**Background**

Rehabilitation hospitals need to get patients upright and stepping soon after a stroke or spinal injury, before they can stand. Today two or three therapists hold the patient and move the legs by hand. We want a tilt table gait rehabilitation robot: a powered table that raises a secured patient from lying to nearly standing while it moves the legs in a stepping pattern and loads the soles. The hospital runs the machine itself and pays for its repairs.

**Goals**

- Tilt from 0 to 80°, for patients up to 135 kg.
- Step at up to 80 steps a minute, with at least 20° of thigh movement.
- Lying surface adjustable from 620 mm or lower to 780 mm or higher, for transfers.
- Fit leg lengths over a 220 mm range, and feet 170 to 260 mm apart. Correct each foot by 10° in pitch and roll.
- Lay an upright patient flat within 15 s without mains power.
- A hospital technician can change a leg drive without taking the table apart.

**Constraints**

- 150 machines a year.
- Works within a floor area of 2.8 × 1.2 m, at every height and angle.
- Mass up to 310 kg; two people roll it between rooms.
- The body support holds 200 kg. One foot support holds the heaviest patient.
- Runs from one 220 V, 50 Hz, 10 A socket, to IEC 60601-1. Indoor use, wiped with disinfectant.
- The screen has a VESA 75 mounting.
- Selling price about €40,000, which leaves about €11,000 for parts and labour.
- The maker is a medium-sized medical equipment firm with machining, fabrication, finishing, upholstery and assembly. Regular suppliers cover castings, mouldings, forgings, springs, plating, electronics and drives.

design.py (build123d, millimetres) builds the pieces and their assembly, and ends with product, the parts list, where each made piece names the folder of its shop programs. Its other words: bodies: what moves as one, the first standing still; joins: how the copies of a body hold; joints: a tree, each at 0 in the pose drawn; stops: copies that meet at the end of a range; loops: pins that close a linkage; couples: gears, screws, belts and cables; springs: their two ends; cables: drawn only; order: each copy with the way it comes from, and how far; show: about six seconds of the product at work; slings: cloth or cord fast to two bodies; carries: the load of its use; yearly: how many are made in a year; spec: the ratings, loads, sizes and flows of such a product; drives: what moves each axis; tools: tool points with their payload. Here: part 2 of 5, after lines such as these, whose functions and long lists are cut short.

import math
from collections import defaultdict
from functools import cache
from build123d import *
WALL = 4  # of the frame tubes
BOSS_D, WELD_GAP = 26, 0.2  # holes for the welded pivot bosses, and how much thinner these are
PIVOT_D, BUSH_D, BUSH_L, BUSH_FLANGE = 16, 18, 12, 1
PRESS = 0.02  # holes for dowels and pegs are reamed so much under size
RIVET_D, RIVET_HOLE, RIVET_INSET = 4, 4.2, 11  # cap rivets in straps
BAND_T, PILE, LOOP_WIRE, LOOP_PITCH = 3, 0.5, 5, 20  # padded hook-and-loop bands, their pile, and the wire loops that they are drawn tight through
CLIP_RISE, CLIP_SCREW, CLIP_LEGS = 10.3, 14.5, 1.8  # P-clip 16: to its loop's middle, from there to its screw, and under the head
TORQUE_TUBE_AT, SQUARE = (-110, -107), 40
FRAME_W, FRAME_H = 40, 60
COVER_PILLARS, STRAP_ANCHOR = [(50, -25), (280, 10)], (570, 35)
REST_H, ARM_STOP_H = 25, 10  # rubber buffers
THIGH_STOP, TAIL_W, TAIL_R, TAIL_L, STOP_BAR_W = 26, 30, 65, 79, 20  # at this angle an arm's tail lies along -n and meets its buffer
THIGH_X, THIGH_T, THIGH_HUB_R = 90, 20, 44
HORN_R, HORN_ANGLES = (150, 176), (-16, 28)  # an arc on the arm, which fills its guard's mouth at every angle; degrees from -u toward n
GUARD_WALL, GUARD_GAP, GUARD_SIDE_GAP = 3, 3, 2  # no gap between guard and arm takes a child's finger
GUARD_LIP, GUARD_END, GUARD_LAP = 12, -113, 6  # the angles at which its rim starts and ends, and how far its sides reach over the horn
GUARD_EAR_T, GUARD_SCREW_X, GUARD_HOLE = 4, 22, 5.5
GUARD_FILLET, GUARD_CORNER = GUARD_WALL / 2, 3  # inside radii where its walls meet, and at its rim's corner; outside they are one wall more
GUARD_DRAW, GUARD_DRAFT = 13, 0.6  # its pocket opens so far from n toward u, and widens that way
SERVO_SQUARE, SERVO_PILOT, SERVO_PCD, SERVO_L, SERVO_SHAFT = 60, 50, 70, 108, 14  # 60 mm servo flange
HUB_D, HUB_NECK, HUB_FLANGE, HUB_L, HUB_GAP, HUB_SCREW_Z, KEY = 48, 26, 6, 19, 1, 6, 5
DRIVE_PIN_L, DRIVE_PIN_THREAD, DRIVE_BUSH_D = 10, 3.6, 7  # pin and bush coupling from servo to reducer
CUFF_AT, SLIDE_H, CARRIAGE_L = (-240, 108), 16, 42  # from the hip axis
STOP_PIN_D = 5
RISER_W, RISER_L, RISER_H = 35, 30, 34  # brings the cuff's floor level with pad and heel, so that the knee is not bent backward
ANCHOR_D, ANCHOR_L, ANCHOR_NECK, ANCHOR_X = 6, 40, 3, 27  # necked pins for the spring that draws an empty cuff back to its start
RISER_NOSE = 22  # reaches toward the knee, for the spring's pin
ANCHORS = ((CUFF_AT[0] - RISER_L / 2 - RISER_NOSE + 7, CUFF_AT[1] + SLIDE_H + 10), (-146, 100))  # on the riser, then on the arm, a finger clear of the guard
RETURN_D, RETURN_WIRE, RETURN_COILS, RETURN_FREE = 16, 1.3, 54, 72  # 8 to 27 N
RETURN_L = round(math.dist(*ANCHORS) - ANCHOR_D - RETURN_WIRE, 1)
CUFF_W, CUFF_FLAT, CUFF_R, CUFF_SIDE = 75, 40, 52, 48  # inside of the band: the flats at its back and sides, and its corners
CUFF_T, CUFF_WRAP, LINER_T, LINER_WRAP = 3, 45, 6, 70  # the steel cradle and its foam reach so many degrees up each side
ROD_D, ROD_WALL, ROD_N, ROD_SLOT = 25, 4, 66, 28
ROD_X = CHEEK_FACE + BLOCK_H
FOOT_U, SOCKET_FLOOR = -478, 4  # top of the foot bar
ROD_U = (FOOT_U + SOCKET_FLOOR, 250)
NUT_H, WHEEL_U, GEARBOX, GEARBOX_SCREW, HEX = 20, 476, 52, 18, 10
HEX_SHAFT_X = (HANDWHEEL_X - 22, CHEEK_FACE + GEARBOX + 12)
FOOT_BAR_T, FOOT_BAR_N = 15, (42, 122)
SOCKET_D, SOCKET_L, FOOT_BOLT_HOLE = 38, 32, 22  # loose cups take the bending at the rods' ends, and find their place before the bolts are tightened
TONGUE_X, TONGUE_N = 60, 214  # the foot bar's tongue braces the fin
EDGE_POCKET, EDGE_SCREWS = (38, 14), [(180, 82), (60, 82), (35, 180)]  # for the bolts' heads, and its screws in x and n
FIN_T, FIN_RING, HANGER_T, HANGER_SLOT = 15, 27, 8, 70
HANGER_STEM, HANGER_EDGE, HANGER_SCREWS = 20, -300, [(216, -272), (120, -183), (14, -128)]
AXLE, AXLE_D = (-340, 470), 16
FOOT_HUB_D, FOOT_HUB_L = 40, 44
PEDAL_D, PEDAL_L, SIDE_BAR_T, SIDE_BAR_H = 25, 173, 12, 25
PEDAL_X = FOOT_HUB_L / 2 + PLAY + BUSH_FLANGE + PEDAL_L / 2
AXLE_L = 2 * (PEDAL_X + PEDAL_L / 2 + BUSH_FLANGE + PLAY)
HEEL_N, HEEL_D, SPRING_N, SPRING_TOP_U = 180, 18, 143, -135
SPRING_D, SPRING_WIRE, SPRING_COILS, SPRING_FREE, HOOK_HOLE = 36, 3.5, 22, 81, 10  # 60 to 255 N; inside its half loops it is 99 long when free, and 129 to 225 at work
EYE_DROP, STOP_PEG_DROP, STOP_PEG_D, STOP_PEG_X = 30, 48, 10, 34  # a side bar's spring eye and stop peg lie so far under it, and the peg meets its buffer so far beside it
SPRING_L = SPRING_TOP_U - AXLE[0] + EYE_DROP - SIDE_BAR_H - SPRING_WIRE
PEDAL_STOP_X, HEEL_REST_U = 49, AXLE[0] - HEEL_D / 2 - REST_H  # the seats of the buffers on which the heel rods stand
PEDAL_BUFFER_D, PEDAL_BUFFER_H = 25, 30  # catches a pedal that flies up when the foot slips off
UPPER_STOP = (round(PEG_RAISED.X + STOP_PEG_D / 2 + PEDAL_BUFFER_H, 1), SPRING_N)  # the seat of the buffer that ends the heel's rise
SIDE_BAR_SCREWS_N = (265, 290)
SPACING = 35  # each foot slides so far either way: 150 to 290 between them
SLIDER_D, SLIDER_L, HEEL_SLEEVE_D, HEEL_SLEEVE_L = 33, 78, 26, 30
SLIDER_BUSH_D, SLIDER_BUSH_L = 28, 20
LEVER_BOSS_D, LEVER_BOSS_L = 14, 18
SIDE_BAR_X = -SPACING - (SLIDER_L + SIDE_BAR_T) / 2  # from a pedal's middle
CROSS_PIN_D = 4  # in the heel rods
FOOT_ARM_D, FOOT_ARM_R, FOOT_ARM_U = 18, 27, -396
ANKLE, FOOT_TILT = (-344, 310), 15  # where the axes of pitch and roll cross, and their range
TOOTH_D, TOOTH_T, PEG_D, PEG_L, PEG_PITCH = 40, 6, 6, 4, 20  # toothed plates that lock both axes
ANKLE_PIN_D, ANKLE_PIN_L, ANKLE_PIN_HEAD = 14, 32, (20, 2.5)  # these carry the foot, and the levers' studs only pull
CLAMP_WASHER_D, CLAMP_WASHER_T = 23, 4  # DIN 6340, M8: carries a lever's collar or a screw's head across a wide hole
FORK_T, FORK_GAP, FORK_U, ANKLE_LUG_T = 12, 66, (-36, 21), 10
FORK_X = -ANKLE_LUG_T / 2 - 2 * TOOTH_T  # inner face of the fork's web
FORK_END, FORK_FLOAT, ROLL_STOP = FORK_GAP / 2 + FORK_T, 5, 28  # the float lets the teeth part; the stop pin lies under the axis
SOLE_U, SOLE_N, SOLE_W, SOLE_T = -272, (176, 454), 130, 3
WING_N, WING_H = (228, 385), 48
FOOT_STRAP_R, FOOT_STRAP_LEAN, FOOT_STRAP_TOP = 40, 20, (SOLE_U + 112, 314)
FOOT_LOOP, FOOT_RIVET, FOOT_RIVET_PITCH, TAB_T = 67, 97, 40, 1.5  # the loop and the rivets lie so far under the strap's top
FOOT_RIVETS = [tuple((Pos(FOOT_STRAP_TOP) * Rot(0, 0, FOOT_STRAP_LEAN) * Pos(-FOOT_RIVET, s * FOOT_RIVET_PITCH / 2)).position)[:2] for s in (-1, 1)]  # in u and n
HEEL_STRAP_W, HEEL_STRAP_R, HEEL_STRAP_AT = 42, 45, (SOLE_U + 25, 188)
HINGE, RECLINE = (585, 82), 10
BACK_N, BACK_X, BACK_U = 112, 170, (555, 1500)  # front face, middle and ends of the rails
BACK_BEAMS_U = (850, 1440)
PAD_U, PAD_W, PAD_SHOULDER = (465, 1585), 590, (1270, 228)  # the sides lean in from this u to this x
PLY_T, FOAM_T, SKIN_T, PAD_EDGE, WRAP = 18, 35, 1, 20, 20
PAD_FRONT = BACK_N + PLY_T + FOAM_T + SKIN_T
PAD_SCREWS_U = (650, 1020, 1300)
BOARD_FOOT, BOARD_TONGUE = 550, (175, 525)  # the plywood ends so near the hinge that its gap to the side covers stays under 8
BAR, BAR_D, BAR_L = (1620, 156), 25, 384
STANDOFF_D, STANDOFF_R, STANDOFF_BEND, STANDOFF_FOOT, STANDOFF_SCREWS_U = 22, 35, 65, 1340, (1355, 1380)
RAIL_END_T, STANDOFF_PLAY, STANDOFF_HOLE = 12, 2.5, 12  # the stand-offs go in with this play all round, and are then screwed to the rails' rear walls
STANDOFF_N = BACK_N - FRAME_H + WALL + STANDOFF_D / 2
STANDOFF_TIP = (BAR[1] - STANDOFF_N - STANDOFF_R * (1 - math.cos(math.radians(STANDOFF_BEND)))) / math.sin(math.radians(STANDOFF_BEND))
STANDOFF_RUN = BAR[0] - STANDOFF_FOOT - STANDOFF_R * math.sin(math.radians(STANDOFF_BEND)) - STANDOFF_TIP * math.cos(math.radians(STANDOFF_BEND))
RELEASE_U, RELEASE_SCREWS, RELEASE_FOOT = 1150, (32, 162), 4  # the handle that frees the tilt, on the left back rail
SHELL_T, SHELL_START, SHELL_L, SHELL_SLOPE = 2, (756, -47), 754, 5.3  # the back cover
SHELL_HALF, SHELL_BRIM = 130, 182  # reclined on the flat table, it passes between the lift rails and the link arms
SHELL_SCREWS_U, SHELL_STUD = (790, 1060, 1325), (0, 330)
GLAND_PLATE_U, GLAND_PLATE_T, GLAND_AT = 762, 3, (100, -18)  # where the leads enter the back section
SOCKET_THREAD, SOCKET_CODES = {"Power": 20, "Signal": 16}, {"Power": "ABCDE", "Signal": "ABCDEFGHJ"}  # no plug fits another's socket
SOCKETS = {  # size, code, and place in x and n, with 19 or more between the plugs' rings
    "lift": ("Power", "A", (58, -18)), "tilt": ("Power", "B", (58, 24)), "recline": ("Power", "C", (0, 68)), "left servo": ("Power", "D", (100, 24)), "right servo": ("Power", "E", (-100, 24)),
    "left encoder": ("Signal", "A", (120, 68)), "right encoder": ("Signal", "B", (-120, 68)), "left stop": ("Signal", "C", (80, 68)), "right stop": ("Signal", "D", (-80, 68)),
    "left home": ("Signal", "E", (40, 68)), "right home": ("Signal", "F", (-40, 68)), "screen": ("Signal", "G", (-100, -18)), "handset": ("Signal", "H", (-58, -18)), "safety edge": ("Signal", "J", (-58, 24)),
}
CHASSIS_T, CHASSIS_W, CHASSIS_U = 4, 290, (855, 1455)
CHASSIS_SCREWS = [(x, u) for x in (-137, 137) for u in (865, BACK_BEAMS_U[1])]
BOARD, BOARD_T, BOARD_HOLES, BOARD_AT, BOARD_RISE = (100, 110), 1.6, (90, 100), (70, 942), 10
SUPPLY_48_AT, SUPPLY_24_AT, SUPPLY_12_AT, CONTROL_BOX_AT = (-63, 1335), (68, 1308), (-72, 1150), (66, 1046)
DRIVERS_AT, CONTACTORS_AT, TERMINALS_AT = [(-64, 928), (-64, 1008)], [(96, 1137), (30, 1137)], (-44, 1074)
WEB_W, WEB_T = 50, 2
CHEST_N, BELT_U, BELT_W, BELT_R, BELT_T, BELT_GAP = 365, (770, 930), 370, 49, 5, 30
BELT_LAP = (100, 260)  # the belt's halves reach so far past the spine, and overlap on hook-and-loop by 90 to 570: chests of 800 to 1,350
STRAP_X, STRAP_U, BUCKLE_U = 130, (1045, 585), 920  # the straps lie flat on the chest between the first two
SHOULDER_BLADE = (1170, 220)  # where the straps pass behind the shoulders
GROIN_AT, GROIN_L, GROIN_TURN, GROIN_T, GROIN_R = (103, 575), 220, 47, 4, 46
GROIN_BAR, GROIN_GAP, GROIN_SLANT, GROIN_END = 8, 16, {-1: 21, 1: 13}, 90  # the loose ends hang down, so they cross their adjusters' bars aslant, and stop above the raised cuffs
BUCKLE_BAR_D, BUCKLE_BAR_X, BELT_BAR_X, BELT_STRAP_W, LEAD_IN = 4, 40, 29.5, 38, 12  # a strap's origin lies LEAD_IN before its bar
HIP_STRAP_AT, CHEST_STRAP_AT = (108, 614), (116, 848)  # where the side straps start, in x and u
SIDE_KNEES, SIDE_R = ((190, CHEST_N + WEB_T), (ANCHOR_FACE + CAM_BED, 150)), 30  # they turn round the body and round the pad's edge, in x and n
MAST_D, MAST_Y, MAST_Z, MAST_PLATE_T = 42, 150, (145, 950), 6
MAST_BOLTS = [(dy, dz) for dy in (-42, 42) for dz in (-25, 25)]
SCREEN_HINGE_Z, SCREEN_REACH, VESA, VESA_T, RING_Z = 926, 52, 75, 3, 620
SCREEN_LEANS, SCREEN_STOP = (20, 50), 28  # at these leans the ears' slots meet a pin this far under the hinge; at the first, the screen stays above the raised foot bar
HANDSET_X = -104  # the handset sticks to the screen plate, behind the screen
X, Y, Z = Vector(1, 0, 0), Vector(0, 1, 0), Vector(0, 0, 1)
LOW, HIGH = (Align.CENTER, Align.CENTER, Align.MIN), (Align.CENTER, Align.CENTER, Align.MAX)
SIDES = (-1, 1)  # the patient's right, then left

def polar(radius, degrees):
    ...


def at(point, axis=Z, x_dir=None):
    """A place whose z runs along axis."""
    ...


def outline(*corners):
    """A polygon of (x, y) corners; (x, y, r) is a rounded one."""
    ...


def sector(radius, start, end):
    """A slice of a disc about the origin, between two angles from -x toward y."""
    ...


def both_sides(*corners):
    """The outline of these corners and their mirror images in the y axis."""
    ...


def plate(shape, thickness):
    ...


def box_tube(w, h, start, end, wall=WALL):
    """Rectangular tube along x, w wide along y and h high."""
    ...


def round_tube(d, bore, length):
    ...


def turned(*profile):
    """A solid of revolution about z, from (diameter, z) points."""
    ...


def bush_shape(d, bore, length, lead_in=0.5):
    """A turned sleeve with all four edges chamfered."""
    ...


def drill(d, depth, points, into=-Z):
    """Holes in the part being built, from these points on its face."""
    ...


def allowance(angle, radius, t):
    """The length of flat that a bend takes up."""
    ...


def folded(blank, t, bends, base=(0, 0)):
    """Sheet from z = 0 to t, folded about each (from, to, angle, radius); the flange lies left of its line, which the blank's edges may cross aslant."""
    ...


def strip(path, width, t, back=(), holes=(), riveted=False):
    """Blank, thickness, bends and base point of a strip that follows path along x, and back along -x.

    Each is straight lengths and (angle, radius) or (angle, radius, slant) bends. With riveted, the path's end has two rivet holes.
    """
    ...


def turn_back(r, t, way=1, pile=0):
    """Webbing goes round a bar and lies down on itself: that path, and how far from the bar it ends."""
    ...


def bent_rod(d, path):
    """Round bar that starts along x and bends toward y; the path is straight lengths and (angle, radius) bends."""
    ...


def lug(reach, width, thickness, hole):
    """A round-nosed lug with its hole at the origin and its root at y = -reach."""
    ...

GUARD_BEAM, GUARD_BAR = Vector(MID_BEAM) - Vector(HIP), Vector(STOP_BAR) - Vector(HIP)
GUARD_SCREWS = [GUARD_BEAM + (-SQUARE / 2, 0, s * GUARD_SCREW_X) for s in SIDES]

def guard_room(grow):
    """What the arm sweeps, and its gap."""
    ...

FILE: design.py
def guard_pocket(beyond=100):
    """Between the guard's sides, and on out of its mouth to so far beyond the hip axis."""
    deep, (bar, level, _) = TAIL_L + 20, GUARD_BAR
    lip, end = polar(HORN_R[1] + GUARD_GAP, 180 - GUARD_DRAW), polar(TAIL_L + 1 + GUARD_GAP, 180 - GUARD_END)
    stop = bar + STOP_BAR_W / 2 + ARM_STOP_H
    narrow, wide = (THIGH_T / 2 + GUARD_SIDE_GAP + (along + 25) * math.tan(math.radians(GUARD_DRAFT)) for along in (-deep, beyond))
    with BuildPart() as pocket:
        with BuildSketch():
            add(guard_room(0))
            add(outline(lip, (0, 0), end, (end[0] + beyond, 2 * beyond), (lip[0], 2 * beyond)))
            add(outline((bar, level), (bar, level - 24), (stop, level - 24), (stop + 8, level)))  # the tail's stop passes here as the guard goes on
        extrude(amount=wide, both=True)
        with BuildSketch(Plane((0, 0, 0), x_dir=Z, z_dir=polar(1, 180 - GUARD_DRAW))):
            add(both_sides((narrow, -deep), (wide, beyond)))
        extrude(amount=2 * HORN_R[1], both=True, mode=Mode.INTERSECT)
        mouth = pocket.faces().sort_by(Axis((0, 0, 0), polar(1, 90 - GUARD_DRAW)))[-1]
        fillet(pocket.faces().sort_by(SortBy.AREA)[-2:].edges() - mouth.edges(), GUARD_FILLET)
    return pocket.part


def make_arm_guard():
    """A sheath about the hip axis, astride the mid beam and the stop bar. It shuts in both rubber stops; the arm's horn and tail close its two ends"""
    half, hub, room = THIGH_T / 2 + GUARD_SIDE_GAP + GUARD_WALL, THIGH_HUB_R + GUARD_GAP, guard_room(0)
    with BuildPart() as guard:
        with BuildSketch():
            add(guard_room(GUARD_WALL))
            add(sector(2 * HORN_R[1], GUARD_LIP, 90) - sector(HORN_R[0] + GUARD_LAP, 0, 100), mode=Mode.SUBTRACT)
            with Locations((0, hub)):
                SlotCenterToCenter(2 * hub, 2 * hub, rotation=90, mode=Mode.SUBTRACT)
            with Locations(GUARD_BEAM + (-SQUARE / 2, SQUARE / 2)):
                RectangleRounded(SQUARE + 0.8, 2 * SQUARE, GUARD_FILLET, align=(Align.MIN, Align.MAX), mode=Mode.SUBTRACT)
            with Locations(GUARD_BAR + (0, STOP_BAR_W / 2 + 1.5)):
                RectangleRounded(STOP_BAR_W + 3, SQUARE, GUARD_FILLET, align=(Align.CENTER, Align.MAX), mode=Mode.SUBTRACT)
        extrude(amount=half, taper=GUARD_DRAFT)
        rim = [edge for edge in guard.faces().sort_by(Axis.Z)[-1].edges() if (edge @ 0.5).Y < 0 and room.distance_to(edge @ 0.5 - half * Z) > GUARD_WALL / 2]
        fillet(rim, GUARD_FILLET + GUARD_WALL)
        for z in (0, GUARD_SCREW_X + 7):  # an ear, with no draft on its seat
            more = (GUARD_SCREW_X - z) * math.tan(math.radians(GUARD_DRAFT))
            with BuildSketch(Plane(GUARD_BEAM + (-SQUARE / 2, 0, z))):
                Rectangle(GUARD_EAR_T + more, 14 + 2 * more, align=(Align.MAX, Align.CENTER))
        loft(ruled=True)
        fillet(guard.edges().sort_by_distance(GUARD_BEAM + (-SQUARE / 2 - GUARD_EAR_T, 0, half))[0], GUARD_FILLET / 2)  # the ear's root
        mirror(about=Plane.XY)
        add(guard_pocket(), mode=Mode.SUBTRACT)
        drill(GUARD_HOLE, GUARD_EAR_T, GUARD_SCREWS, -X)
    return guard.part


def make_cuff_spring():
    return round_tube(RETURN_D, RETURN_D - 2 * RETURN_WIRE, RETURN_L)


CARRIAGE_HOLES = [(a * 12.5, b * 10) for a in SIDES for b in SIDES]
CUFF_RIVETS = [(a * 10, b * 26) for a in SIDES for b in SIDES]
RISER_PIN = (ANCHORS[0][0] - CUFF_AT[0], ANCHORS[0][1] - CUFF_AT[1] - SLIDE_H)


def make_cuff_riser():
    with BuildPart() as riser:
        with Locations((0, -RISER_NOSE / 2)):
            Box(RISER_W, RISER_L + RISER_NOSE, RISER_H, align=LOW)
        drill(3.8, RISER_H, [(*point, RISER_H) for point in CARRIAGE_HOLES])
        drill(ANCHOR_D, RISER_W, [(RISER_W / 2, *RISER_PIN)], -X)
        drill(10, 5, [(x, y, RISER_H) for x, y in CUFF_RIVETS if y < 0])  # clears the cuff's rivets
    return riser.part


def cuff_shell_sheet():
    """A shallow cradle, in which a thigh of up to 190 across lies clear of the rims."""
    side = [CUFF_FLAT / 2, (CUFF_WRAP, CUFF_R + BAND_T), 6]
    flat, *rest = strip(side, CUFF_W, CUFF_T, side, CUFF_RIVETS)
    with BuildSketch() as blank:
        add(flat)
        fillet(blank.face().outer_wire().vertices(), 5)
        with Locations(*CARRIAGE_HOLES):
            Circle(1.7, mode=Mode.SUBTRACT)
    return blank.sketch, *rest


def make_cuff_shell():
    return folded(*cuff_shell_sheet())


def round_the_screws(flat, t, bends, _):
    with BuildSketch() as blank:
        add(flat)
        with Locations(*CARRIAGE_HOLES):
            Circle(3.5, mode=Mode.SUBTRACT)
    return blank.sketch, t, bends, (0, 0)


def cuff_liner_sheet():
    side = [CUFF_FLAT / 2, (LINER_WRAP, CUFF_R - LINER_T), LINER_T]
    return round_the_screws(*strip(side, CUFF_W, LINER_T, side))


def make_cuff_liner():
    return folded(*cuff_liner_sheet())


def cuff_band_sheet():
    """Its short end is sewn round the loop. The long end goes over the thigh, through the loop and back on its hook tape, for girths of 350 to 600."""
    r, t = CUFF_R, BAND_T
    (turn, landing), reach = turn_back(t, t, -1, PILE), (CUFF_SIDE - LOOP_PITCH + LOOP_WIRE) / 2 - t
    corner, round_the_loop = [CUFF_FLAT / 2, (90, r)], [reach, *turn, reach - landing]
    over_the_thigh = [CUFF_SIDE, (90, r), CUFF_FLAT, (90, r)]
    return round_the_screws(*strip([*corner, *round_the_loop, (-30, r + t + PILE), t], CUFF_W, t, [*corner, *over_the_thigh, *round_the_loop, (-90, r + t + PILE), CUFF_FLAT + 35], CUFF_RIVETS))


def make_cuff_band():
    return folded(*cuff_band_sheet())


# ---------------------------------------------------------------- leg length and foot carriage
def make_guide_rod():
    length = ROD_U[1] - ROD_U[0]
    with BuildPart() as rod:
        add(round_tube(ROD_D, ROD_D - 2 * ROD_WALL, length))
        drill(20, 36, [(0, 0, 0)], Z)  # M20, foot bar bolt
        drill(20, 30, [(0, 0, length)])  # M20, lead nut
    return rod.part


def make_hexagon_shaft():
    with BuildPart() as shaft:
        with BuildSketch():
            RegularPolygon(HEX / 2, 6, major_radius=False)
        extrude(amount=HEX_SHAFT_X[1] - HEX_SHAFT_X[0])
    return shaft.part


def foot_bar_outline(proud=0):
    """In x and n."""
    (rear, front), end = FOOT_BAR_N, ROD_X + 24 + proud
    return both_sides((end, rear - proud, 12 + proud), (end, front, 12), (TONGUE_X, front, 20), (TONGUE_X, TONGUE_N, 12))


FOOT_BOLTS, EDGE_HOLES = [(s * ROD_X, ROD_N) for s in SIDES], [(s * x, n) for s in SIDES for x, n in EDGE_SCREWS]


def make_foot_bar():
    with BuildPart() as bar:
        add(plate(foot_bar_outline(), FOOT_BAR_T))
        with Locations(*FOOT_BOLTS):
            Hole(FOOT_BOLT_HOLE / 2)
        with Locations(*EDGE_HOLES):
            Hole(2.5)  # safety edge, M5
    return bar.part


def make_rod_socket():
    d, bore = SOCKET_D, ROD_D + 0.05
    return turned((21, 0), (d - 1, 0), (d, 0.5), (d, 8), (ROD_D + 7, SOCKET_L), (bore + 1, SOCKET_L), (bore, SOCKET_L - 0.5), (bore, SOCKET_FLOOR), (21, SOCKET_FLOOR))


def make_foot_fin():
    """Reaches from the foot bar out to the pedals' axle, and closes in a ring round its hub."""
    root, (rear, front), (au, an) = FOOT_U, FOOT_BAR_N, AXLE
    with BuildPart() as fin:
        with BuildSketch(Plane.XY.offset(-FIN_T / 2)):
            add(outline((root, rear + 4), (root, TONGUE_N + 6, 40), (-428, an + 8, 14), (au - 4, an + FIN_RING - 1), (au + 12, an - 23), (-376, 400, 60), (-384, 190, 40), (-335, front),
                        (root + HANGER_SLOT, front), (root + HANGER_SLOT, front - 20, 8), (root + 18, rear + 4, 8)))
            with Locations(AXLE):
                Circle(FIN_RING)
        extrude(amount=FIN_T)
        with Locations(AXLE):
            Hole(FOOT_HUB_D / 2)
    return fin.part


def make_heel_rest():
    """Reaches from the fin's side under a side bar, and carries the buffer on which a loaded pedal stands, at y = 0"""
    root, inner, outer = FIN_T / 2, PEDAL_STOP_X - 9, PEDAL_STOP_X + 9
    with BuildPart() as rest:
        add(plate(outline((root, -52), (outer, -42, 12), (outer, 0), (inner, 0), (inner, -24, 4), (root, -24)), FIN_T))
        drill(6, 16, [(PEDAL_STOP_X, 0, 0)], -Y)  # M6
    return rest.part


def make_spring_hanger():
    root, top = FOOT_U, SPRING_TOP_U + 20
    with BuildPart() as hanger:
        add(plate(both_sides((HANGER_STEM, root), (HANGER_STEM, HANGER_EDGE), (232, HANGER_EDGE, 14), (232, -255, 14), (202, -255, 14), (202, top, 14)), HANGER_T))
        with Locations((0, root)):
            Box(FIN_T + 0.4, 2 * HANGER_SLOT, HANGER_T, mode=Mode.SUBTRACT)
        with Locations(*[(s * x, u) for s in SIDES for x, u in HANGER_SCREWS]):
            Hole(2.5)  # M5
    return hanger.part


def make_spring_lug():
    return lug(SPRING_N - FOOT_BAR_N[1], SIDE_BAR_H, HANGER_T, HOOK_HOLE)


def make_buffer_lug():
    return lug(UPPER_STOP[1] - FOOT_BAR_N[1], PEDAL_BUFFER_D, HANGER_T, 6)  # M6


HUB_SCREW_X = 15


def foot_hub_body():
    return bush_shape(FOOT_HUB_D - WELD_GAP, AXLE_D, FOOT_HUB_L, 1)


def make_foot_hub():
    with BuildPart() as hub:
        add(foot_hub_body())
        drill(8, FOOT_HUB_D / 2, [(FOOT_HUB_D / 2, 0, FOOT_HUB_L / 2 + HUB_SCREW_X)], -X)  # set screw, M8
    return hub.part


def make_pedal_axle():
    with BuildPart() as axle:
        Cylinder(AXLE_D / 2, AXLE_L, align=LOW)
        drill(6, 16, [(0, 0, 0)], Z)  # M6
        drill(6, 16, [(0, 0, AXLE_L)])
    return axle.part


def make_pedal_tube():
    with BuildPart() as tube:
        add(round_tube(PEDAL_D, PEDAL_D - 2 * ROD_WALL, PEDAL_L))
        drill(BUSH_D, BUSH_L, [(0, 0, 0)], Z)
        drill(BUSH_D, BUSH_L, [(0, 0, PEDAL_L)])
    return tube.part


def make_side_bar():
    """From the pedal's tube, at the origin, back to the heel, where it is cranked down to the spring's eye and the stop peg."""
    heel, eye, half = HEEL_N - AXLE[1], SPRING_N - AXLE[1], SIDE_BAR_H / 2
    top, bottom = half - EYE_DROP, -half - STOP_PEG_DROP
    with BuildPart() as bar:
        with BuildSketch(Plane.XY.offset(-SIDE_BAR_T / 2)):
            add(outline((half, 0), (-half, 0), (-half, heel + 30, 20), (bottom, eye + 8, 12), (bottom, eye - half, 12), (top, eye - half, 12), (top, heel - 15, 3), (0, heel - 15), (half, heel)))
            Circle(PEDAL_D / 2 + 6)
            with Locations((0, heel)):
                Circle(HEEL_D / 2 + 7)
        extrude(amount=SIDE_BAR_T)
        Hole(PEDAL_D / 2 + 0.1)
        for d, point in ((HEEL_D + WELD_GAP, (0, heel)), (HOOK_HOLE, (-EYE_DROP, eye)), (STOP_PEG_D - PRESS, (-STOP_PEG_DROP, eye))):
            with Locations(point):
                Hole(d / 2)
        with Locations(*[(0, n - AXLE[1]) for n in SIDE_BAR_SCREWS_N]):
            Hole(2.5)  # M5
    return bar.part


HEEL_STOP_X = SPACING + (HEEL_SLEEVE_L + CROSS_PIN_D) / 2
HEEL_ROD_X = (SIDE_BAR_X - SIDE_BAR_T / 2 - 2, PEDAL_X - PEDAL_STOP_X + 12)


def make_heel_rod():
    with BuildPart() as rod:
        Cylinder(HEEL_D / 2, HEEL_ROD_X[1] - HEEL_ROD_X[0], align=LOW)
        drill(CROSS_PIN_D - PRESS, HEEL_D, [(HEEL_D / 2, 0, HEEL_STOP_X - HEEL_ROD_X[0])], -X)
    return rod.part


def slider_body():
    """Bored for a plastic bush at each end."""
    d, seat, bore = SLIDER_D, SLIDER_BUSH_D, PEDAL_D + 1
    half = [(bore, SLIDER_BUSH_L), (seat, SLIDER_BUSH_L), (seat, 0.5), (seat + 1, 0), (d - 1, 0), (d, 0.5)]
    return turned(*half, *[(size, SLIDER_L - z) for size, z in reversed(half)])


def make_slider():
    with BuildPart() as slider:
        add(slider_body())
        drill(6.6, SLIDER_D / 2, [(SLIDER_D / 2, 0, SLIDER_L / 2)], -X)  # the clamp lever's stud passes here
    return slider.part


def make_lever_boss():
    return round_tube(LEVER_BOSS_D, 6, LEVER_BOSS_L)  # M6


def make_heel_sleeve():
    return bush_shape(HEEL_SLEEVE_D, HEEL_D + 0.8, HEEL_SLEEVE_L)


FOOT_ARM_PATH = [AXLE[0] - SLIDER_D / 2 - FOOT_ARM_U - FOOT_ARM_R, (90, FOOT_ARM_R), AXLE[1] - HEEL_N - 2 * FOOT_ARM_R, (90, FOOT_ARM_R), AXLE[0] - HEEL_SLEEVE_D / 2 - FOOT_ARM_U - FOOT_ARM_R]


def make_foot_arm():
    return bent_rod(FOOT_ARM_D, FOOT_ARM_PATH)


# ---------------------------------------------------------------- ankle: each piece has its axis at the origin, and y along u
def with_pegs(shape):
    """Reamed for the four pegs of a toothed plate."""
    with BuildPart() as part:
        add(shape)
        with GridLocations(PEG_PITCH, PEG_PITCH, 2, 2):
            Hole((PEG_D - PRESS) / 2)
    return part.part


def make_heel_lug():
    """Straddles the foot arm."""
    with BuildPart() as part:
        add(lug(ANKLE[0] - FOOT_ARM_U, 2 * FORK_U[1], ANKLE_LUG_T, ANKLE_PIN_D))
        with Locations((0, FOOT_ARM_U - ANKLE[0])):
            Hole(FOOT_ARM_D / 2 + 0.1)
    return part.part


def make_toe_lug():
    """A pin in the fork meets the ends of its slot at either end of the roll."""
    with BuildPart() as part:
        add(with_pegs(make_heel_lug()))
        with BuildSketch():
            with Locations((0, -ROLL_STOP)):
                SlotOverall(20, 10)
        extrude(amount=ANKLE_LUG_T, both=True, mode=Mode.SUBTRACT)
    return part.part


def make_fork_web():
    with BuildPart() as web:
        add(with_pegs(plate(both_sides((FORK_GAP / 2, FORK_U[0]), (FORK_GAP / 2, FORK_U[1])), FORK_T)))
        Hole(ANKLE_PIN_D / 2)
    return web.part


def make_fork_end():
    back, (bottom, top) = FORK_X - FORK_T, FORK_U
    with BuildPart() as end:
        add(with_pegs(plate(outline((back, bottom), (top, bottom, 8), (top, top, 18), (back, top)), FORK_T)))
        Hole(ANKLE_PIN_D / 2)
        with Locations((0, -ROLL_STOP)):
            Hole((STOP_PIN_D - PRESS) / 2)
    return end.part


def ankle_pin_body():
    """Its head lies on z = 0; it is tight in the fork, and the lug and the toothed plates run on the rest."""
    (head, height), tight, free = ANKLE_PIN_HEAD, ANKLE_PIN_D + 0.04, ANKLE_PIN_D - 0.08
    return turned((0, -height), (head - 1, -height), (head, 0.5 - height), (head, 0), (tight, 0), (tight, FORK_T - 1), (free, FORK_T - 0.5), (free, ANKLE_PIN_L - 0.5), (free - 1, ANKLE_PIN_L), (0, ANKLE_PIN_L))


def make_ankle_pin():
    with BuildPart() as pin:
        add(ankle_pin_body())
        drill(8, 24, [(0, 0, ANKLE_PIN_L)])  # M8
    return pin.part


def make_sole_lug():
    """A rib under the footplate, on a stem whose corners meet the fork's ends at either end of the pitch."""
    top, r, (cosine, sine) = SOLE_U - SOLE_T - ANKLE[0], 6, polar(1, FOOT_TILT)
    stem = round((FORK_GAP / 2 - 0.1 - r + (FORK_U[0] + r) * sine) / cosine + r, 1)
    with BuildPart() as part:
        add(with_pegs(plate(both_sides((stem, FORK_U[0], r), (stem, top - 20, 10), (110, top - 10, 4), (110, top)), ANKLE_LUG_T)))
        Hole(ANKLE_PIN_D / 2)
    return part.part


def footplate_sheet():
    """A round-toed sole with a wing turned up on each side."""
    t, (heel, toe), (rear, front) = SOLE_T, SOLE_N, WING_N
    bend, edge = allowance(90, t, t), SOLE_W / 2 - 2 * t
    root, tip = edge + bend, edge + bend + WING_H - 2 * t
    with BuildSketch() as blank:
        add(both_sides((edge - 1, heel, 52), (edge - 1, toe, edge - 2)))
        add(both_sides((root + 6, rear), (tip, rear + 10, 8), (tip, front - 62, 12), (root + 6, front)))
        with Locations(*[(s * (root + u - SOLE_U - t), n) for s in SIDES for u, n in FOOT_RIVETS]):
            Circle(RIVET_HOLE / 2, mode=Mode.SUBTRACT)
    return blank.sketch, t, [((s * (edge + bend / 2), WING_N[s > 0]), (s * (edge + bend / 2), WING_N[s < 0]), 90, t) for s in SIDES], (0, ANKLE[1])


def make_footplate():
    return folded(*footplate_sheet())


def foot_strap_sheet():
    """Riveted to the inner wing; goes over the instep, through the loop and back on its hook tape."""
    r, t = FOOT_STRAP_R, BAND_T
    (turn, landing), reach, drop = turn_back(t, t, -1, PILE), FOOT_LOOP - (LOOP_PITCH - LOOP_WIRE) / 2 - r - 2 * t, FOOT_RIVET - r - t
    corner = [SOLE_W / 2 - r, (90, r)]
    rivets = [(-corner[0] - allowance(90, r, t) - drop, s * FOOT_RIVET_PITCH / 2) for s in SIDES]
    return strip([*corner, reach, *turn, reach - landing, (-90, r + t + PILE), 2 * corner[0]], CUFF_W, t, [*corner, drop + 9], rivets)


def make_foot_strap():
    return folded(*foot_strap_sheet())


def loop_tab_sheet():
    """Doubled round the loop, and riveted to the outer wing at x = 0."""
    r, t = 2 * BAND_T - TAB_T, TAB_T
    (turn, landing), reach = turn_back(r, t), FOOT_RIVET - FOOT_LOOP - (LOOP_PITCH - LOOP_WIRE) / 2 - r
    again = 2 * reach - landing + turn[1] + allowance(*turn[0], t) + allowance(*turn[2], t)
    return strip([reach, *turn, reach - landing + 9], CUFF_W, t, [9], grid((again / 2, 0), again, FOOT_RIVET_PITCH))


def make_loop_tab():
    return folded(*loop_tab_sheet())


def heel_strap_sheet():
    """A padded sling between the wings, in which the heel lies while the table is flat."""
    (u, n), r, t = HEEL_STRAP_AT, HEEL_STRAP_R, BAND_T
    side = [SOLE_W / 2 - SOLE_T - t - r, (90, r), FOOT_RIVETS[1][1] + RIVET_INSET - n - r - t]
    return strip(side, HEEL_STRAP_W, t, side, [(s * (side[0] + allowance(90, r, t) + rn - n - r - t), ru - u) for s in SIDES for ru, rn in FOOT_RIVETS])


def make_heel_strap():
    return folded(*heel_strap_sheet())


def make_heel_spring():
    return round_tube(SPRING_D, SPRING_D - 2 * SPRING_WIRE, SPRING_L)


# ---------------------------------------------------------------- back section
def make_back_rail():
    """Along u; y is n, about the rail's middle."""
    with BuildPart() as rail:
        add(box_tube(FRAME_H, FRAME_W, *BACK_U))
        with Locations((HINGE[0], 0)):
            Hole(BOSS_D / 2)
        drill(4, WALL, [(u, -FRAME_H / 2, 0) for u in SHELL_SCREWS_U], Y)  # back cover, M4
        drill(6.6, WALL, [(u, FRAME_H / 2, 0) for u in PAD_SCREWS_U], -Y)
        drill(11.5, WALL, [(u, -FRAME_H / 2, 0) for u in PAD_SCREWS_U], Y)  # the pad screws' heads pass here
        drill(STANDOFF_HOLE, WALL, [(u, -FRAME_H / 2, 0) for u in STANDOFF_SCREWS_U], Y)
    return rail.part


def make_left_back_rail():
    with BuildPart() as rail:
        add(make_back_rail())
        drill(5, WALL, [(u, y, FRAME_W / 2) for y, u in grid((0, RELEASE_U), *RELEASE_SCREWS)])  # release handle, M5
    return rail.part


def make_rail_end():
    """Closes a back rail. The strap bar's stand-off lies loose in its notch, until a set screw presses it on the rail's wall."""
    half, crown = STANDOFF_D / 2 + STANDOFF_PLAY, STANDOFF_N - HINGE[1] + STANDOFF_D / 2 + STANDOFF_PLAY
    with BuildPart() as end:
        with BuildSketch():
            RectangleRounded(FRAME_W, FRAME_H, WALL + 2)
            add(both_sides((half, -FRAME_H), (half, crown, 6)), mode=Mode.SUBTRACT)
        extrude(amount=RAIL_END_T)
        drill(6, FRAME_H / 2 - crown, [(0, FRAME_H / 2, RAIL_END_T / 2)], -Y)  # M6
        drill(6.6, FRAME_H / 2 - crown - 12, [(0, FRAME_H / 2, RAIL_END_T / 2)], -Y)
    return end.part


def make_gland_plate():
    """Closes the back section round the recline actuator, and carries a socket for each lead."""
    rear, wall, rail, step = SHELL_START[1] + 4, SHELL_HALF - SHELL_T - 0.5, BACK_X - FRAME_W / 2, BACK_N - FRAME_H + 1
    with BuildPart() as part:
        add(plate(both_sides((32, 38, 20), (32, rear, 4), (wall, rear, 4), (wall, step), (rail, step), (rail, BACK_N - 6)), GLAND_PLATE_T))
        for d, point in [(16, GLAND_AT), *((SOCKET_THREAD[kind], point) for kind, _, point in SOCKETS.values())]:
            with Locations(point):
                Hole(d / 2 + 0.2)
    return part.part


def back_beam(width, u):
    with BuildPart() as beam:
        add(box_tube(width, SQUARE, FRAME_W / 2 - BACK_X, BACK_X - FRAME_W / 2))
        drill(4, WALL, [(x, v - u, -SQUARE / 2) for x, v in CHASSIS_SCREWS if abs(v - u) < width], Z)  # chassis, M4
    return beam.part


def make_back_beam():
    return back_beam(FRAME_H, BACK_BEAMS_U[0])


def make_head_beam():
    return back_beam(SQUARE, BACK_BEAMS_U[1])

def pad_outline(inset):
    """The backboard: straight sides that lean in to a well rounded head, in x and u."""
    half, (foot, head), (knee, top) = PAD_W / 2, PAD_U, PAD_SHOULDER
    with BuildSketch() as shape:
        add(both_sides((half, foot, 130), (half, knee, 900), (top, head, 195)))
        if inset:
            offset(amount=-inset)
    return shape.sketch


@cache
def pad_body(inset, bottom):
    """The upholstered shape, from z = bottom; the board's back is at z = 0."""
    with BuildPart() as body:
        extrude(pad_outline(inset).moved(Pos(0, 0, bottom)), amount=PAD_FRONT - BACK_N - inset - bottom, dir=Z)
        fillet(body.faces().sort_by(Axis.Z)[-1].edges(), PAD_EDGE - inset)
    return body.part


PAD_SCREWS = [(s * BACK_X, u) for s in SIDES for u in PAD_SCREWS_U]


def board_outline():
    (x, u), far = BOARD_TONGUE, PAD_U[1] + 10
    return pad_outline(SKIN_T) & both_sides((x, u, 10), (x, BOARD_FOOT, 10), (PAD_W, BOARD_FOOT), (PAD_W, far))


def make_pad_board():
    with BuildPart() as board:
        extrude(board_outline(), amount=PLY_T, dir=Z)
        with Locations(*[(x, u, PLY_T) for x, u in PAD_SCREWS]):
            CounterBoreHole(4, 10, 1.5)  # tee nuts
    return board.part


def make_pad_nose():
    """Soft foam in place of the board, where the pad's foot end lifts off the covers"""
    with BuildPart() as nose:
        extrude(pad_outline(SKIN_T) - board_outline(), amount=PLY_T, dir=Z)
    return nose.part


def make_pad_foam():
    return pad_body(SKIN_T, PLY_T)


def make_pad_cover():
    """Imitation leather, drawn over the foam and the board's edge."""
    with BuildPart() as cover:
        add(pad_body(0, -SKIN_T))
        add(pad_body(SKIN_T, -SKIN_T), mode=Mode.SUBTRACT)
    return cover.part


def make_pad_hem():
    """Sewn to the cover's edge, drawn under the soft nose, and glued to the board's back"""
    rails, far = BACK_X + FRAME_W / 2 + 2, PAD_U[1] + 10
    bare = pad_outline(WRAP) & both_sides((rails, BOARD_FOOT - 2), (rails, BOARD_FOOT + WRAP), (PAD_W, BOARD_FOOT + WRAP), (PAD_W, far))
    with BuildPart() as hem:
        extrude(pad_outline(SKIN_T) - bare, amount=SKIN_T, dir=-Z)
    return hem.part


def make_strap_bar():
    return round_tube(BAR_D, BAR_D - 2 * WALL, BAR_L)


STANDOFF_PATH = [STANDOFF_RUN, (STANDOFF_BEND, STANDOFF_R), STANDOFF_TIP - BAR_D / 2]


def make_bar_standoff():
    with BuildPart() as standoff:
        add(bent_rod(STANDOFF_D, STANDOFF_PATH))
        drill(8, STANDOFF_D, [(u - STANDOFF_FOOT, -STANDOFF_D / 2, 0) for u in STANDOFF_SCREWS_U], Y)  # M8
    return standoff.part


SHELL = Pos(0, *SHELL_START) * Rot(SHELL_SLOPE, 0, 0)  # the back cover's outer face, on the table


def back_cover_sheet():
    """A tapering hat with vents and an end wall at the head; its brims lie on the back rails."""
    t, rails = SHELL_T, BACK_N - FRAME_H
    bend, edge, inner = allowance(90, t, t), SHELL_HALF - 2 * t, BACK_X - FRAME_W / 2 - 2

    def on_side(u, n):
        point = (SHELL.inverse() * Pos(0, u, n)).position
        return edge + bend + point.Z - 2 * t, point.Y

    def on_brim(u, x):
        return on_side(u, rails - 2 * t + bend + x - SHELL_HALF - t)

    foot, head, knee = SHELL_START[0] - 6, BACK_U[1], rails - 2 * t + bend / 2
    behind, full = [SHELL_L + on_side(head, n)[0] - edge for n in (rails - 3, BACK_N - 6)]
    room = CLAMP_WASHER_D / 2 + STANDOFF_PLAY
    start, end = STANDOFF_SCREWS_U[0] - room, STANDOFF_SCREWS_U[1] + room
    notch = [on_brim(u, x) for u, x in ((start, BACK_X - room), (end, BACK_X - room), (end, SHELL_BRIM + room), (start, SHELL_BRIM + room))]
    with BuildSketch() as blank:
        with Locations((0, SHELL_L / 2)):
            Rectangle(2 * edge, SHELL_L)
        add(both_sides((edge + bend + 2, 1), on_side(foot, knee - 5), (*on_brim(foot, SHELL_BRIM), 6), (*on_brim(head, SHELL_BRIM), 6), on_side(head, knee - 5), (edge + bend + 2, SHELL_L - 1)))
        add(both_sides((edge - 1, SHELL_L - 1), (edge - 1, behind), (inner, behind), (inner, full, 4)))
        with Locations((0, 220), (0, 580)):
            with GridLocations(70, 14, 3, 10):
                SlotOverall(54, 5, mode=Mode.SUBTRACT)
        with Locations(*[(s * on_brim(u, BACK_X)[0], on_brim(u, BACK_X)[1]) for s in SIDES for u in SHELL_SCREWS_U]):
            Circle(2.5, mode=Mode.SUBTRACT)
        for s in SIDES:  # clears the washers of the stand-offs' screws
            add(outline(*[(s * x, y, 8) for x, y in notch]), mode=Mode.SUBTRACT)
        with Locations(SHELL_STUD):
            Circle(2.25, mode=Mode.SUBTRACT)
    brims = [(*[(s * on_side(u, knee)[0], on_side(u, knee)[1]) for u in (head, foot)[::s]], -90, t) for s in SIDES]
    sides = [(*[(s * (edge + bend / 2), y) for y in (SHELL_L - 1, 1)[::s]], 90, t) for s in SIDES]
    return blank.sketch, t, [*brims, ((1 - edge, SHELL_L + bend / 2), (edge - 1, SHELL_L + bend / 2), 90, t), *sides], (0, 100)


def make_back_cover():
    return folded(*back_cover_sheet())


def grid(centre, dx, dy):
    return sorted({(centre[0] + a * dx / 2, centre[1] + b * dy / 2) for a in SIDES for b in SIDES})


SUPPLY_48_HOLES, SUPPLY_12_HOLES = grid(SUPPLY_48_AT, 50, 150), grid(SUPPLY_12_AT, 74, 62)
FLANGE_HOLES = [*grid(SUPPLY_24_AT, 80, 216), *[p for c in (CONTROL_BOX_AT, *DRIVERS_AT) for p in grid(c, 112, 0)], *[p for c in CONTACTORS_AT for p in grid(c, 0, 72)], *grid(TERMINALS_AT, 70, 0)]
EARTH_STUD = (-112, 1092)


def make_chassis():
    with BuildPart() as chassis:
        (foot, head), notch = CHASSIS_U, BACK_BEAMS_U[0] + FRAME_H / 2  # round the recline actuator's lugs
        add(plate(both_sides((32, notch, 4), (32, foot, 4), (CHASSIS_W / 2, foot, 6), (CHASSIS_W / 2, head, 6)), CHASSIS_T))
        for d, points in ((4.5, CHASSIS_SCREWS + SUPPLY_48_HOLES), (3.4, SUPPLY_12_HOLES + grid(BOARD_AT, *BOARD_HOLES)), (4, FLANGE_HOLES + [EARTH_STUD])):  # the last are M4
            with Locations(*points):
                Hole(d / 2)
    return chassis.part


def make_controller_board():
    with BuildPart() as board:
        Box(*BOARD, BOARD_T, align=LOW)
        with GridLocations(*BOARD_HOLES, 2, 2):
            Hole(1.6)
    return board.part


# ---------------------------------------------------------------- harness
def ring_path(half, depth, r, t, gap):
    """From the middle of a band's back round to its front, which stays open by gap."""
    return [half - r - t, (90, r), depth - 2 * (r + t), (90, r), half - r - t - gap / 2]


BELT_HALF = ring_path(BELT_W / 2, CHEST_N - PAD_FRONT - WEB_T, BELT_R, BELT_T, BELT_GAP)


def chest_belt_sheet():
    """The right half, with loop pile on the inside of its back."""
    return strip([BELT_LAP[0]], BELT_U[1] - BELT_U[0], BELT_T, BELT_HALF)


def make_chest_belt():
    return folded(*chest_belt_sheet())


def left_chest_belt_sheet():
    """Its hook tape lies inside the right half; it steps down beyond that one's end."""
    t, (cosine, sine) = BELT_T, polar(1, 30)
    ramp = (t - 3 * t * (1 - cosine)) / sine
    flat = BELT_HALF[0] - BELT_LAP[0] - 3 * t * sine - ramp * cosine
    inside = [BELT_HALF[0], (90, BELT_R - t), BELT_LAP[1] - BELT_HALF[0] - allowance(90, BELT_R - t, t)]
    return strip([BELT_LAP[0], (-30, t), ramp, (30, t), flat, *BELT_HALF[1:]], BELT_U[1] - BELT_U[0], t, inside)


def make_left_chest_belt():
    return folded(*left_chest_belt_sheet())


def belt_strap_sheet():
    return strip([LEAD_IN, (180, BUCKLE_BAR_D / 2), 60], BELT_STRAP_W, WEB_T, [60], riveted=True)


def make_belt_strap():
    return folded(*belt_strap_sheet())


def groin_strap_sheet():
    half = ring_path(GROIN_L / 2, CHEST_N - PAD_FRONT, GROIN_R, GROIN_T, GROIN_GAP)
    return strip(half, WEB_W, GROIN_T, half)


def make_groin_strap():
    return folded(*groin_strap_sheet())


def make_hip_pad():
    with BuildPart() as pad:
        with BuildSketch():
            SlotOverall(GROIN_L - 2 * (GROIN_R + GROIN_T), 92)
        extrude(amount=BELT_T)
    return pad.part


def tangent(start, end, offset):
    """Heading and length of webbing between two round things; offset is how much further to its left the second one's centre lies."""
    du, dn = end[0] - start[0], end[1] - start[1]
    return math.degrees(math.atan2(dn, du) - math.asin(offset / math.hypot(du, dn))), math.sqrt(du**2 + dn**2 - offset**2)


def suspension_strap_sheet():
    """Sewn round its buckle's bar; goes up past the shoulder, over the strap bar, and down behind the shoulder to the belt's back."""
    knee, r, t, brow = 60, BAR_D / 2, WEB_T, (PAD_U[1] - PAD_EDGE, PAD_FRONT - PAD_EDGE)
    blade, waist = (SHOULDER_BLADE[0], SHOULDER_BLADE[1] - knee), (BELT_U[1] + 10, PAD_FRONT + t + knee)
    runs = tangent((STRAP_U[0], CHEST_N - knee), BAR, knee - r), tangent(BAR, brow, r + t + PAD_EDGE), tangent(brow, blade, knee - PAD_EDGE), tangent(blade, waist, -2 * knee - t)
    path, heading = [STRAP_U[0] - BUCKLE_U - BUCKLE_BAR_X - LEAD_IN], 0
    for radius, (toward, length) in zip((knee, r, PAD_EDGE, knee, knee), (*runs, (180, waist[0] - BELT_U[0]))):
        path, heading = [*path, ((toward - heading + 270) % 360 - 270, radius), length], toward
    return strip(path, WEB_W, t, [LEAD_IN, *turn_back(BUCKLE_BAR_D / 2, t)[0], 75])


def make_suspension_strap():
    return folded(*suspension_strap_sheet())


def front_strap_sheet():
    """From the groin loop up over the belt and round the adjuster's bar."""
    return strip([LEAD_IN, (180, BUCKLE_BAR_D / 2), 120], WEB_W, WEB_T, [BUCKLE_U - BUCKLE_BAR_X - LEAD_IN - STRAP_U[1]], riveted=True)


def make_front_strap():
    return folded(*front_strap_sheet())


TAB_L = 55
TAB_RIVETS = grid((-32, 0), 22, WEB_W - 2 * RIVET_INSET)


def buckle_tab_sheet():
    """Doubled through a hip buckle's eye, sewn shut and riveted."""
    turn, landing = turn_back(BUCKLE_BAR_D / 2, WEB_T)
    again = 2 * LEAD_IN - landing + flat_length(turn)
    return strip([LEAD_IN, *turn, LEAD_IN + TAB_L - landing], WEB_W, WEB_T, [TAB_L], [*TAB_RIVETS, *((again - x, y) for x, y in TAB_RIVETS)])


def make_buckle_tab():
    return folded(*buckle_tab_sheet())


def groin_tail_sheet(s):
    """Sewn on the groin loop's inner end; steps up to the adjuster, goes round its bar, and hangs."""
    t, (cosine, sine) = WEB_T, polar(1, 20)
    ramp = (t - 3 * t * (1 - cosine)) / sine
    flat = GROIN_BAR - LEAD_IN - t - 3 * t * sine - ramp * cosine + GROIN_L / 2 - GROIN_R - GROIN_T
    sewn = [t, (-20, t), ramp, (20, t), flat, (-45, GROIN_R + GROIN_T), t]
    return strip([LEAD_IN, (180, BUCKLE_BAR_D / 2, -s * GROIN_SLANT[s]), GROIN_END], WEB_W, t, sewn, riveted=True)


def make_right_groin_tail():
    return folded(*groin_tail_sheet(-1))


def make_left_groin_tail():
    return folded(*groin_tail_sheet(1))


SIDE_SLOPE = -tangent(*SIDE_KNEES, 0)[0]
SIDE_CUTS = [SIDE_R * math.tan(math.radians(angle / 2)) for angle in (SIDE_SLOPE, 90 - SIDE_SLOPE)]  # what each turn takes from the straight runs
SIDE_RUN = math.dist(*SIDE_KNEES) - sum(SIDE_CUTS)
# Seen along the table: a hip strap as far as its anchor, and a chest strap, which ends on the hip strap.
HIP_PATH = [SIDE_KNEES[0][0] - HIP_STRAP_AT[0] - SIDE_CUTS[0], (-SIDE_SLOPE, SIDE_R), SIDE_RUN, (SIDE_SLOPE - 90, SIDE_R), SIDE_KNEES[1][1] - STRAP_ANCHOR[1] - SIDE_CUTS[1]]
CHEST_PATH = [SIDE_KNEES[0][0] - CHEST_STRAP_AT[0] - SIDE_CUTS[0] + WEB_T / math.sin(math.radians(SIDE_SLOPE)), (-SIDE_SLOPE, SIDE_R), SIDE_RUN - 20]


def flat_length(path):
    return sum(allowance(*part, WEB_T) if isinstance(part, tuple) else part for part in path)


HIP_FALL = (HIP_STRAP_AT[1] - STRAP_ANCHOR[0]) / flat_length(HIP_PATH)
HIP_SLANT, CHEST_SLANT = (math.degrees(math.atan(HIP_FALL + (u - HIP_STRAP_AT[1]) / flat_length(CHEST_PATH))) for _, u in (HIP_STRAP_AT, CHEST_STRAP_AT))


def side_strap_place(s, start, slant):
    return at((s * start[0], start[1], CHEST_N + WEB_T), Z, polar(1, -90 + s * (90 - slant)))


def side_strap_sheet(s, path, slant):
    """Follows this path while it slants toward the feet."""
    return strip([(*part, -s * slant) if isinstance(part, tuple) else part / math.cos(math.radians(slant)) for part in path], WEB_W, WEB_T)


def hip_strap_sheet(s):
    """Holds pelvis and trunk on the pad: it is drawn tight through the cam buckle on the table's side."""
    return side_strap_sheet(s, [*HIP_PATH[:-1], HIP_PATH[-1] + 85], HIP_SLANT)


def make_right_hip_strap():
    return folded(*hip_strap_sheet(-1))


def make_left_hip_strap():
    return folded(*hip_strap_sheet(1))


def chest_strap_sheet(s):
    return side_strap_sheet(s, CHEST_PATH, CHEST_SLANT)


def make_right_chest_strap():
    return folded(*chest_strap_sheet(-1))


def make_left_chest_strap():
    return folded(*chest_strap_sheet(1))


# ---------------------------------------------------------------- screen post
def make_screen_post():
    with BuildPart() as post:
        add(round_tube(MAST_D, MAST_D - 2 * WALL, MAST_Z[1] - MAST_Z[0]))
        drill(8.2, MAST_D, [(MAST_D / 2, 0, SCREEN_HINGE_Z - MAST_Z[0])], -X)
        drill(STOP_PIN_D - PRESS, MAST_D, [(MAST_D / 2, 0, SCREEN_HINGE_Z - SCREEN_STOP - MAST_Z[0])], -X)
        drill(6, MAST_D / 2, [(MAST_D / 2, 0, RING_Z - MAST_Z[0])], -X)  # cable eye, M6
    return post.part


def make_post_plate():
    with BuildPart() as part:
        add(plate(both_sides((56, -42, 8), (56, 42, 8)), MAST_PLATE_T))
        with Locations(*MAST_BOLTS):
            Hole(4.5)
    return part.part


def make_screen_plate():
    with BuildPart() as part:
        add(plate(outline((HANDSET_X - 30, -48, 8), (62, -48, 8), (62, 48, 8), (HANDSET_X - 30, 48, 8)), VESA_T))
        with GridLocations(VESA, VESA, 2, 2):  # VESA 75
            Hole(2.25)
    return part.part


def make_screen_ear():
    """Its root lies along y = -SCREEN_REACH; its arc slot runs on a pin in the post."""
    with BuildPart() as ear:
        add(plate(outline((-16, -SCREEN_REACH), (28, -SCREEN_REACH), (40, -5, 20), (34, 36, 12), (-16, 16, 15)), VESA_T))
        with BuildSketch():
            Circle(4.1)
            SlotArc(Edge.make_circle(SCREEN_STOP, start_angle=SCREEN_LEANS[0], end_angle=SCREEN_LEANS[1]), STOP_PIN_D + 0.3)
        extrude(amount=VESA_T, both=True, mode=Mode.SUBTRACT)
    return ear.part


# ---------------------------------------------------------------- standard fasteners
PITCH = {3: 0.5, 4: 0.7, 5: 0.8, 6: 1, 8: 1.25, 10: 1.5, 12: 1.75, 16: 2, 20: 2.5, 22: 1.5}
CAP_HEADS = {3: (5.5, 2.5), 4: (7, 3), 5: (8.5, 4), 6: (10, 5), 8: (13, 6)}  # ISO 4762: head, key
BUTTON_HEADS = {4: (7.6, 2.2, 2.5), 5: (9.5, 2.75, 3), 6: (10.5, 3.3, 4), 8: (14, 4.4, 5)}  # ISO 7380: head, height, key
SHOULDER_SCREWS = {12: (10, 16, 7.9, 3, 18, 8, 6), 16: (12, 18, 9.6, 4, 24, 10, 8), 20: (16, 22, 13.2, 4, 30, 14, 10)}  # ISO 7379: thread, its length, neck, its length, head, height, key
LOCK_NUTS = {4: (7, 3.2, 1.8), 8: (13, 6.8, 2.4), 10: (16, 8.4, 3)}  # ISO 10511: across flats, nut, collar


def hexagon(across_flats, start, end):
    with BuildPart() as prism:
        with BuildSketch(Plane.XY.offset(start)):
            RegularPolygon(across_flats / 2, 6, major_radius=False)
        extrude(amount=end - start)
    return prism.part


def block(x, y, z, radius=0):
    """A box between these pairs of limits, with its upright edges rounded."""
    with BuildPart() as part:
        with Locations((x[0], y[0], z[0])):
            Box(x[1] - x[0], y[1] - y[0], z[1] - z[0], align=Align.MIN)
        if radius:
            fillet(part.edges().filter_by(Axis.Z), radius)
    return part.part


def with_socket(shape, key, top, depth):
    with BuildPart() as screw:
        add(shape)
        add(hexagon(key, top - depth, top), mode=Mode.SUBTRACT)
    return screw.part


def shank(d, length):
    return (0, -length), (d - 1.2, -length), (d, 0.6 - length), (d, 0)


@cache
def make_cap_screw(d, length):
    head, key = CAP_HEADS[d]
    return with_socket(turned(*shank(d, length), (head, 0), (head, 0.9 * d), (0.9 * head, d), (0, d)), key, d, 0.55 * d)


@cache
def make_button_screw(d, length):
    head, height, key = BUTTON_HEADS[d]
    return with_socket(turned(*shank(d, length), (head, 0), (head, 0.15 * height), (0.82 * head, 0.6 * height), (0.5 * head, height), (0, height)), key, height, 0.6 * height)


@cache
def make_set_screw(d, length):
    return with_socket(turned(*shank(d, length), (0, 0)), d / 2, 0, 0.4 * length)


@cache
def make_shoulder_screw(d, length):
    thread, thread_l, neck, neck_l, head, height, key = SHOULDER_SCREWS[d]
    top = length + height
    return with_socket(turned(*shank(thread, thread_l)[:3], (thread, -neck_l), (neck, -neck_l), (neck, 0), (d - 0.6, 0), (d - 0.03, 0.3), (d - 0.03, length), (head, length),
                              (head, top - 0.8), (head - 1.6, top), (0, top)), key, top, 0.6 * height)


def make_foot_bar_bolt():
    with BuildPart() as bolt:
        add(turned(*shank(20, 40), (0, 0)))
        add(hexagon(30, 0, 12.5))
    return bolt.part


@cache
def make_lock_nut(d):
    flats, height, collar = LOCK_NUTS[d]
    with BuildPart() as nut:
        add(hexagon(flats, 0, height))
        Cylinder(0.46 * flats, height + collar, align=LOW)
        Hole(d / 2)
    return nut.part


def make_dowel(d, length):
    return turned((0, 0), (d - 1, 0), (d, 0.5), (d, length - 0.5), (d - 1, length), (0, length))


def make_anchor_pin():
    d, neck = ANCHOR_D, ANCHOR_L - ANCHOR_NECK
    return turned((0, 0), (d - 1, 0), (d, 0.5), (d, neck - 0.8), (d - 2, neck), (d, neck + 0.8), (d, ANCHOR_L - 0.5), (d - 1, ANCHOR_L), (0, ANCHOR_L))


def make_drive_pin():
    """A headless screw whose plain shank stands on z = 0."""
    top = DRIVE_PIN_L - DRIVE_PIN_THREAD
    with BuildPart() as pin:
        add(turned(*shank(3, DRIVE_PIN_THREAD)[:3], (3, top - 0.4), (2.2, top), (0, top)))
        add(block((-2, 2), (-0.25, 0.25), (top - 1, top)), mode=Mode.SUBTRACT)
    return pin.part


def make_drive_bush():
    return bush_shape(DRIVE_BUSH_D + 0.1, 3, HUB_FLANGE)


def make_washer(d):
    return round_tube(2 * d, d + 0.4, d / 5)


def make_axle_washer():
    return round_tube(25, 6.4, 1.5)


def make_clamp_washer():
    return round_tube(CLAMP_WASHER_D, 8.4, CLAMP_WASHER_T)


def make_tee_nut():
    return turned((6, 1.3), (19, 1.3), (19, 0), (8, 0), (8, -10.7), (6, -10.7))


def make_board_standoff():
    with BuildPart() as standoff:
        add(hexagon(5.5, 0, BOARD_RISE))
        Hole(1.5)
    return standoff.part


def make_key():
    with BuildPart() as key:
        with BuildSketch(Plane.YZ.offset(SERVO_SHAFT / 2 - 3)):
            with Locations((0, 18)):
                SlotOverall(20, KEY, rotation=90)
        extrude(amount=KEY)
    return key.part


def make_cable_eye():
    with BuildPart() as eye:
        add(turned(*shank(6, 13), (20, 0), (17, 6), (0, 6)))
        with Locations((0, 0, 18)):
            Torus(14, 4, rotation=(90, 0, 0))
    return eye.part


# ---------------------------------------------------------------- bushes, plugs, buffers, levers
@cache
def make_flanged_bush(bore, d, length, flange, t):
    return turned((bore + 0.06, t), (flange, t), (flange, 0), (d, 0), (d, t + 0.8 - length), (d - 0.6, t - length), (bore + 0.06, t - length))


@cache
def make_tube_plug(w, h):
    """For a box tube; the tube's end is at z = 0."""
    with BuildPart() as plug:
        add(block((-w / 2, w / 2), (-h / 2, h / 2), (0, 5), WALL + 2))
        chamfer(plug.faces().sort_by(Axis.Z)[-1].edges(), 1.5)
        add(block((WALL - w / 2, w / 2 - WALL), (WALL - h / 2, h / 2 - WALL), (-17, 0), 2))
        add(block((6 - w / 2, w / 2 - 6), (6 - h / 2, h / 2 - 6), (-17, 0)), mode=Mode.SUBTRACT)
    return plug.part


@cache
def make_round_plug(d):
    bore = d - 2 * WALL + 0.08  # over its ribs
    return turned((0, 5), (d - 4, 5), (d, 3), (d, 0), (bore, 0), (bore, -16), (bore - 2, -17), (bore - 5, -17), (bore - 5, 0), (0, 0))


def make_slider_bush():
    return bush_shape(SLIDER_BUSH_D + 0.08, PEDAL_D + 0.1, SLIDER_BUSH_L, 0.3)


def make_buffer(d, height):
    return turned(*shank(6, 10), (d, 0), (d, height - 2), (d - 4, height), (0, height))


def make_grommet(hole, bore, panel):
    flange = hole + 5
    return turned((bore, 2), (flange, 2), (flange, 0), (hole, 0), (hole, -panel), (flange, -panel), (flange, -panel - 2), (bore, -panel - 2))


def make_cable_clip():
    """Its loop lies along y, and its screw toward +x."""
    with BuildPart() as clip:
        add(block((0, CLIP_SCREW + 6), (-6, 6), (0, CLIP_LEGS), 3))
        with Locations(at((0, 0, CLIP_RISE), Y)):
            Cylinder(CLIP_RISE, 14.4)
            Cylinder(8, 14.4, mode=Mode.SUBTRACT)
        drill(5.3, CLIP_LEGS, [(CLIP_SCREW, 0, CLIP_LEGS)])
    return clip.part


def make_tooth_plate():
    """Drawn up to the middle of its radial teeth, with four pegs on its back."""
    with BuildPart() as disc:
        add(round_tube(TOOTH_D, ANKLE_PIN_D + 0.2, TOOTH_T))
        with GridLocations(PEG_PITCH, PEG_PITCH, 2, 2):
            Cylinder(PEG_D / 2, PEG_L, align=HIGH)
    return disc.part


LEVERS = {6: (30, 63, 13, 18.5, 6, 26, 39), 8: (25, 63, 13, 18.5, 6, 26, 39)}  # stud, lever, collar, hub, seat, top of hub, top of tip


def make_lever_stud(d):
    stud, _, collar, _, seat, *_ = LEVERS[d]
    return turned(*shank(d, stud), (collar, 0), (collar, seat + 8), (0, seat + 8))
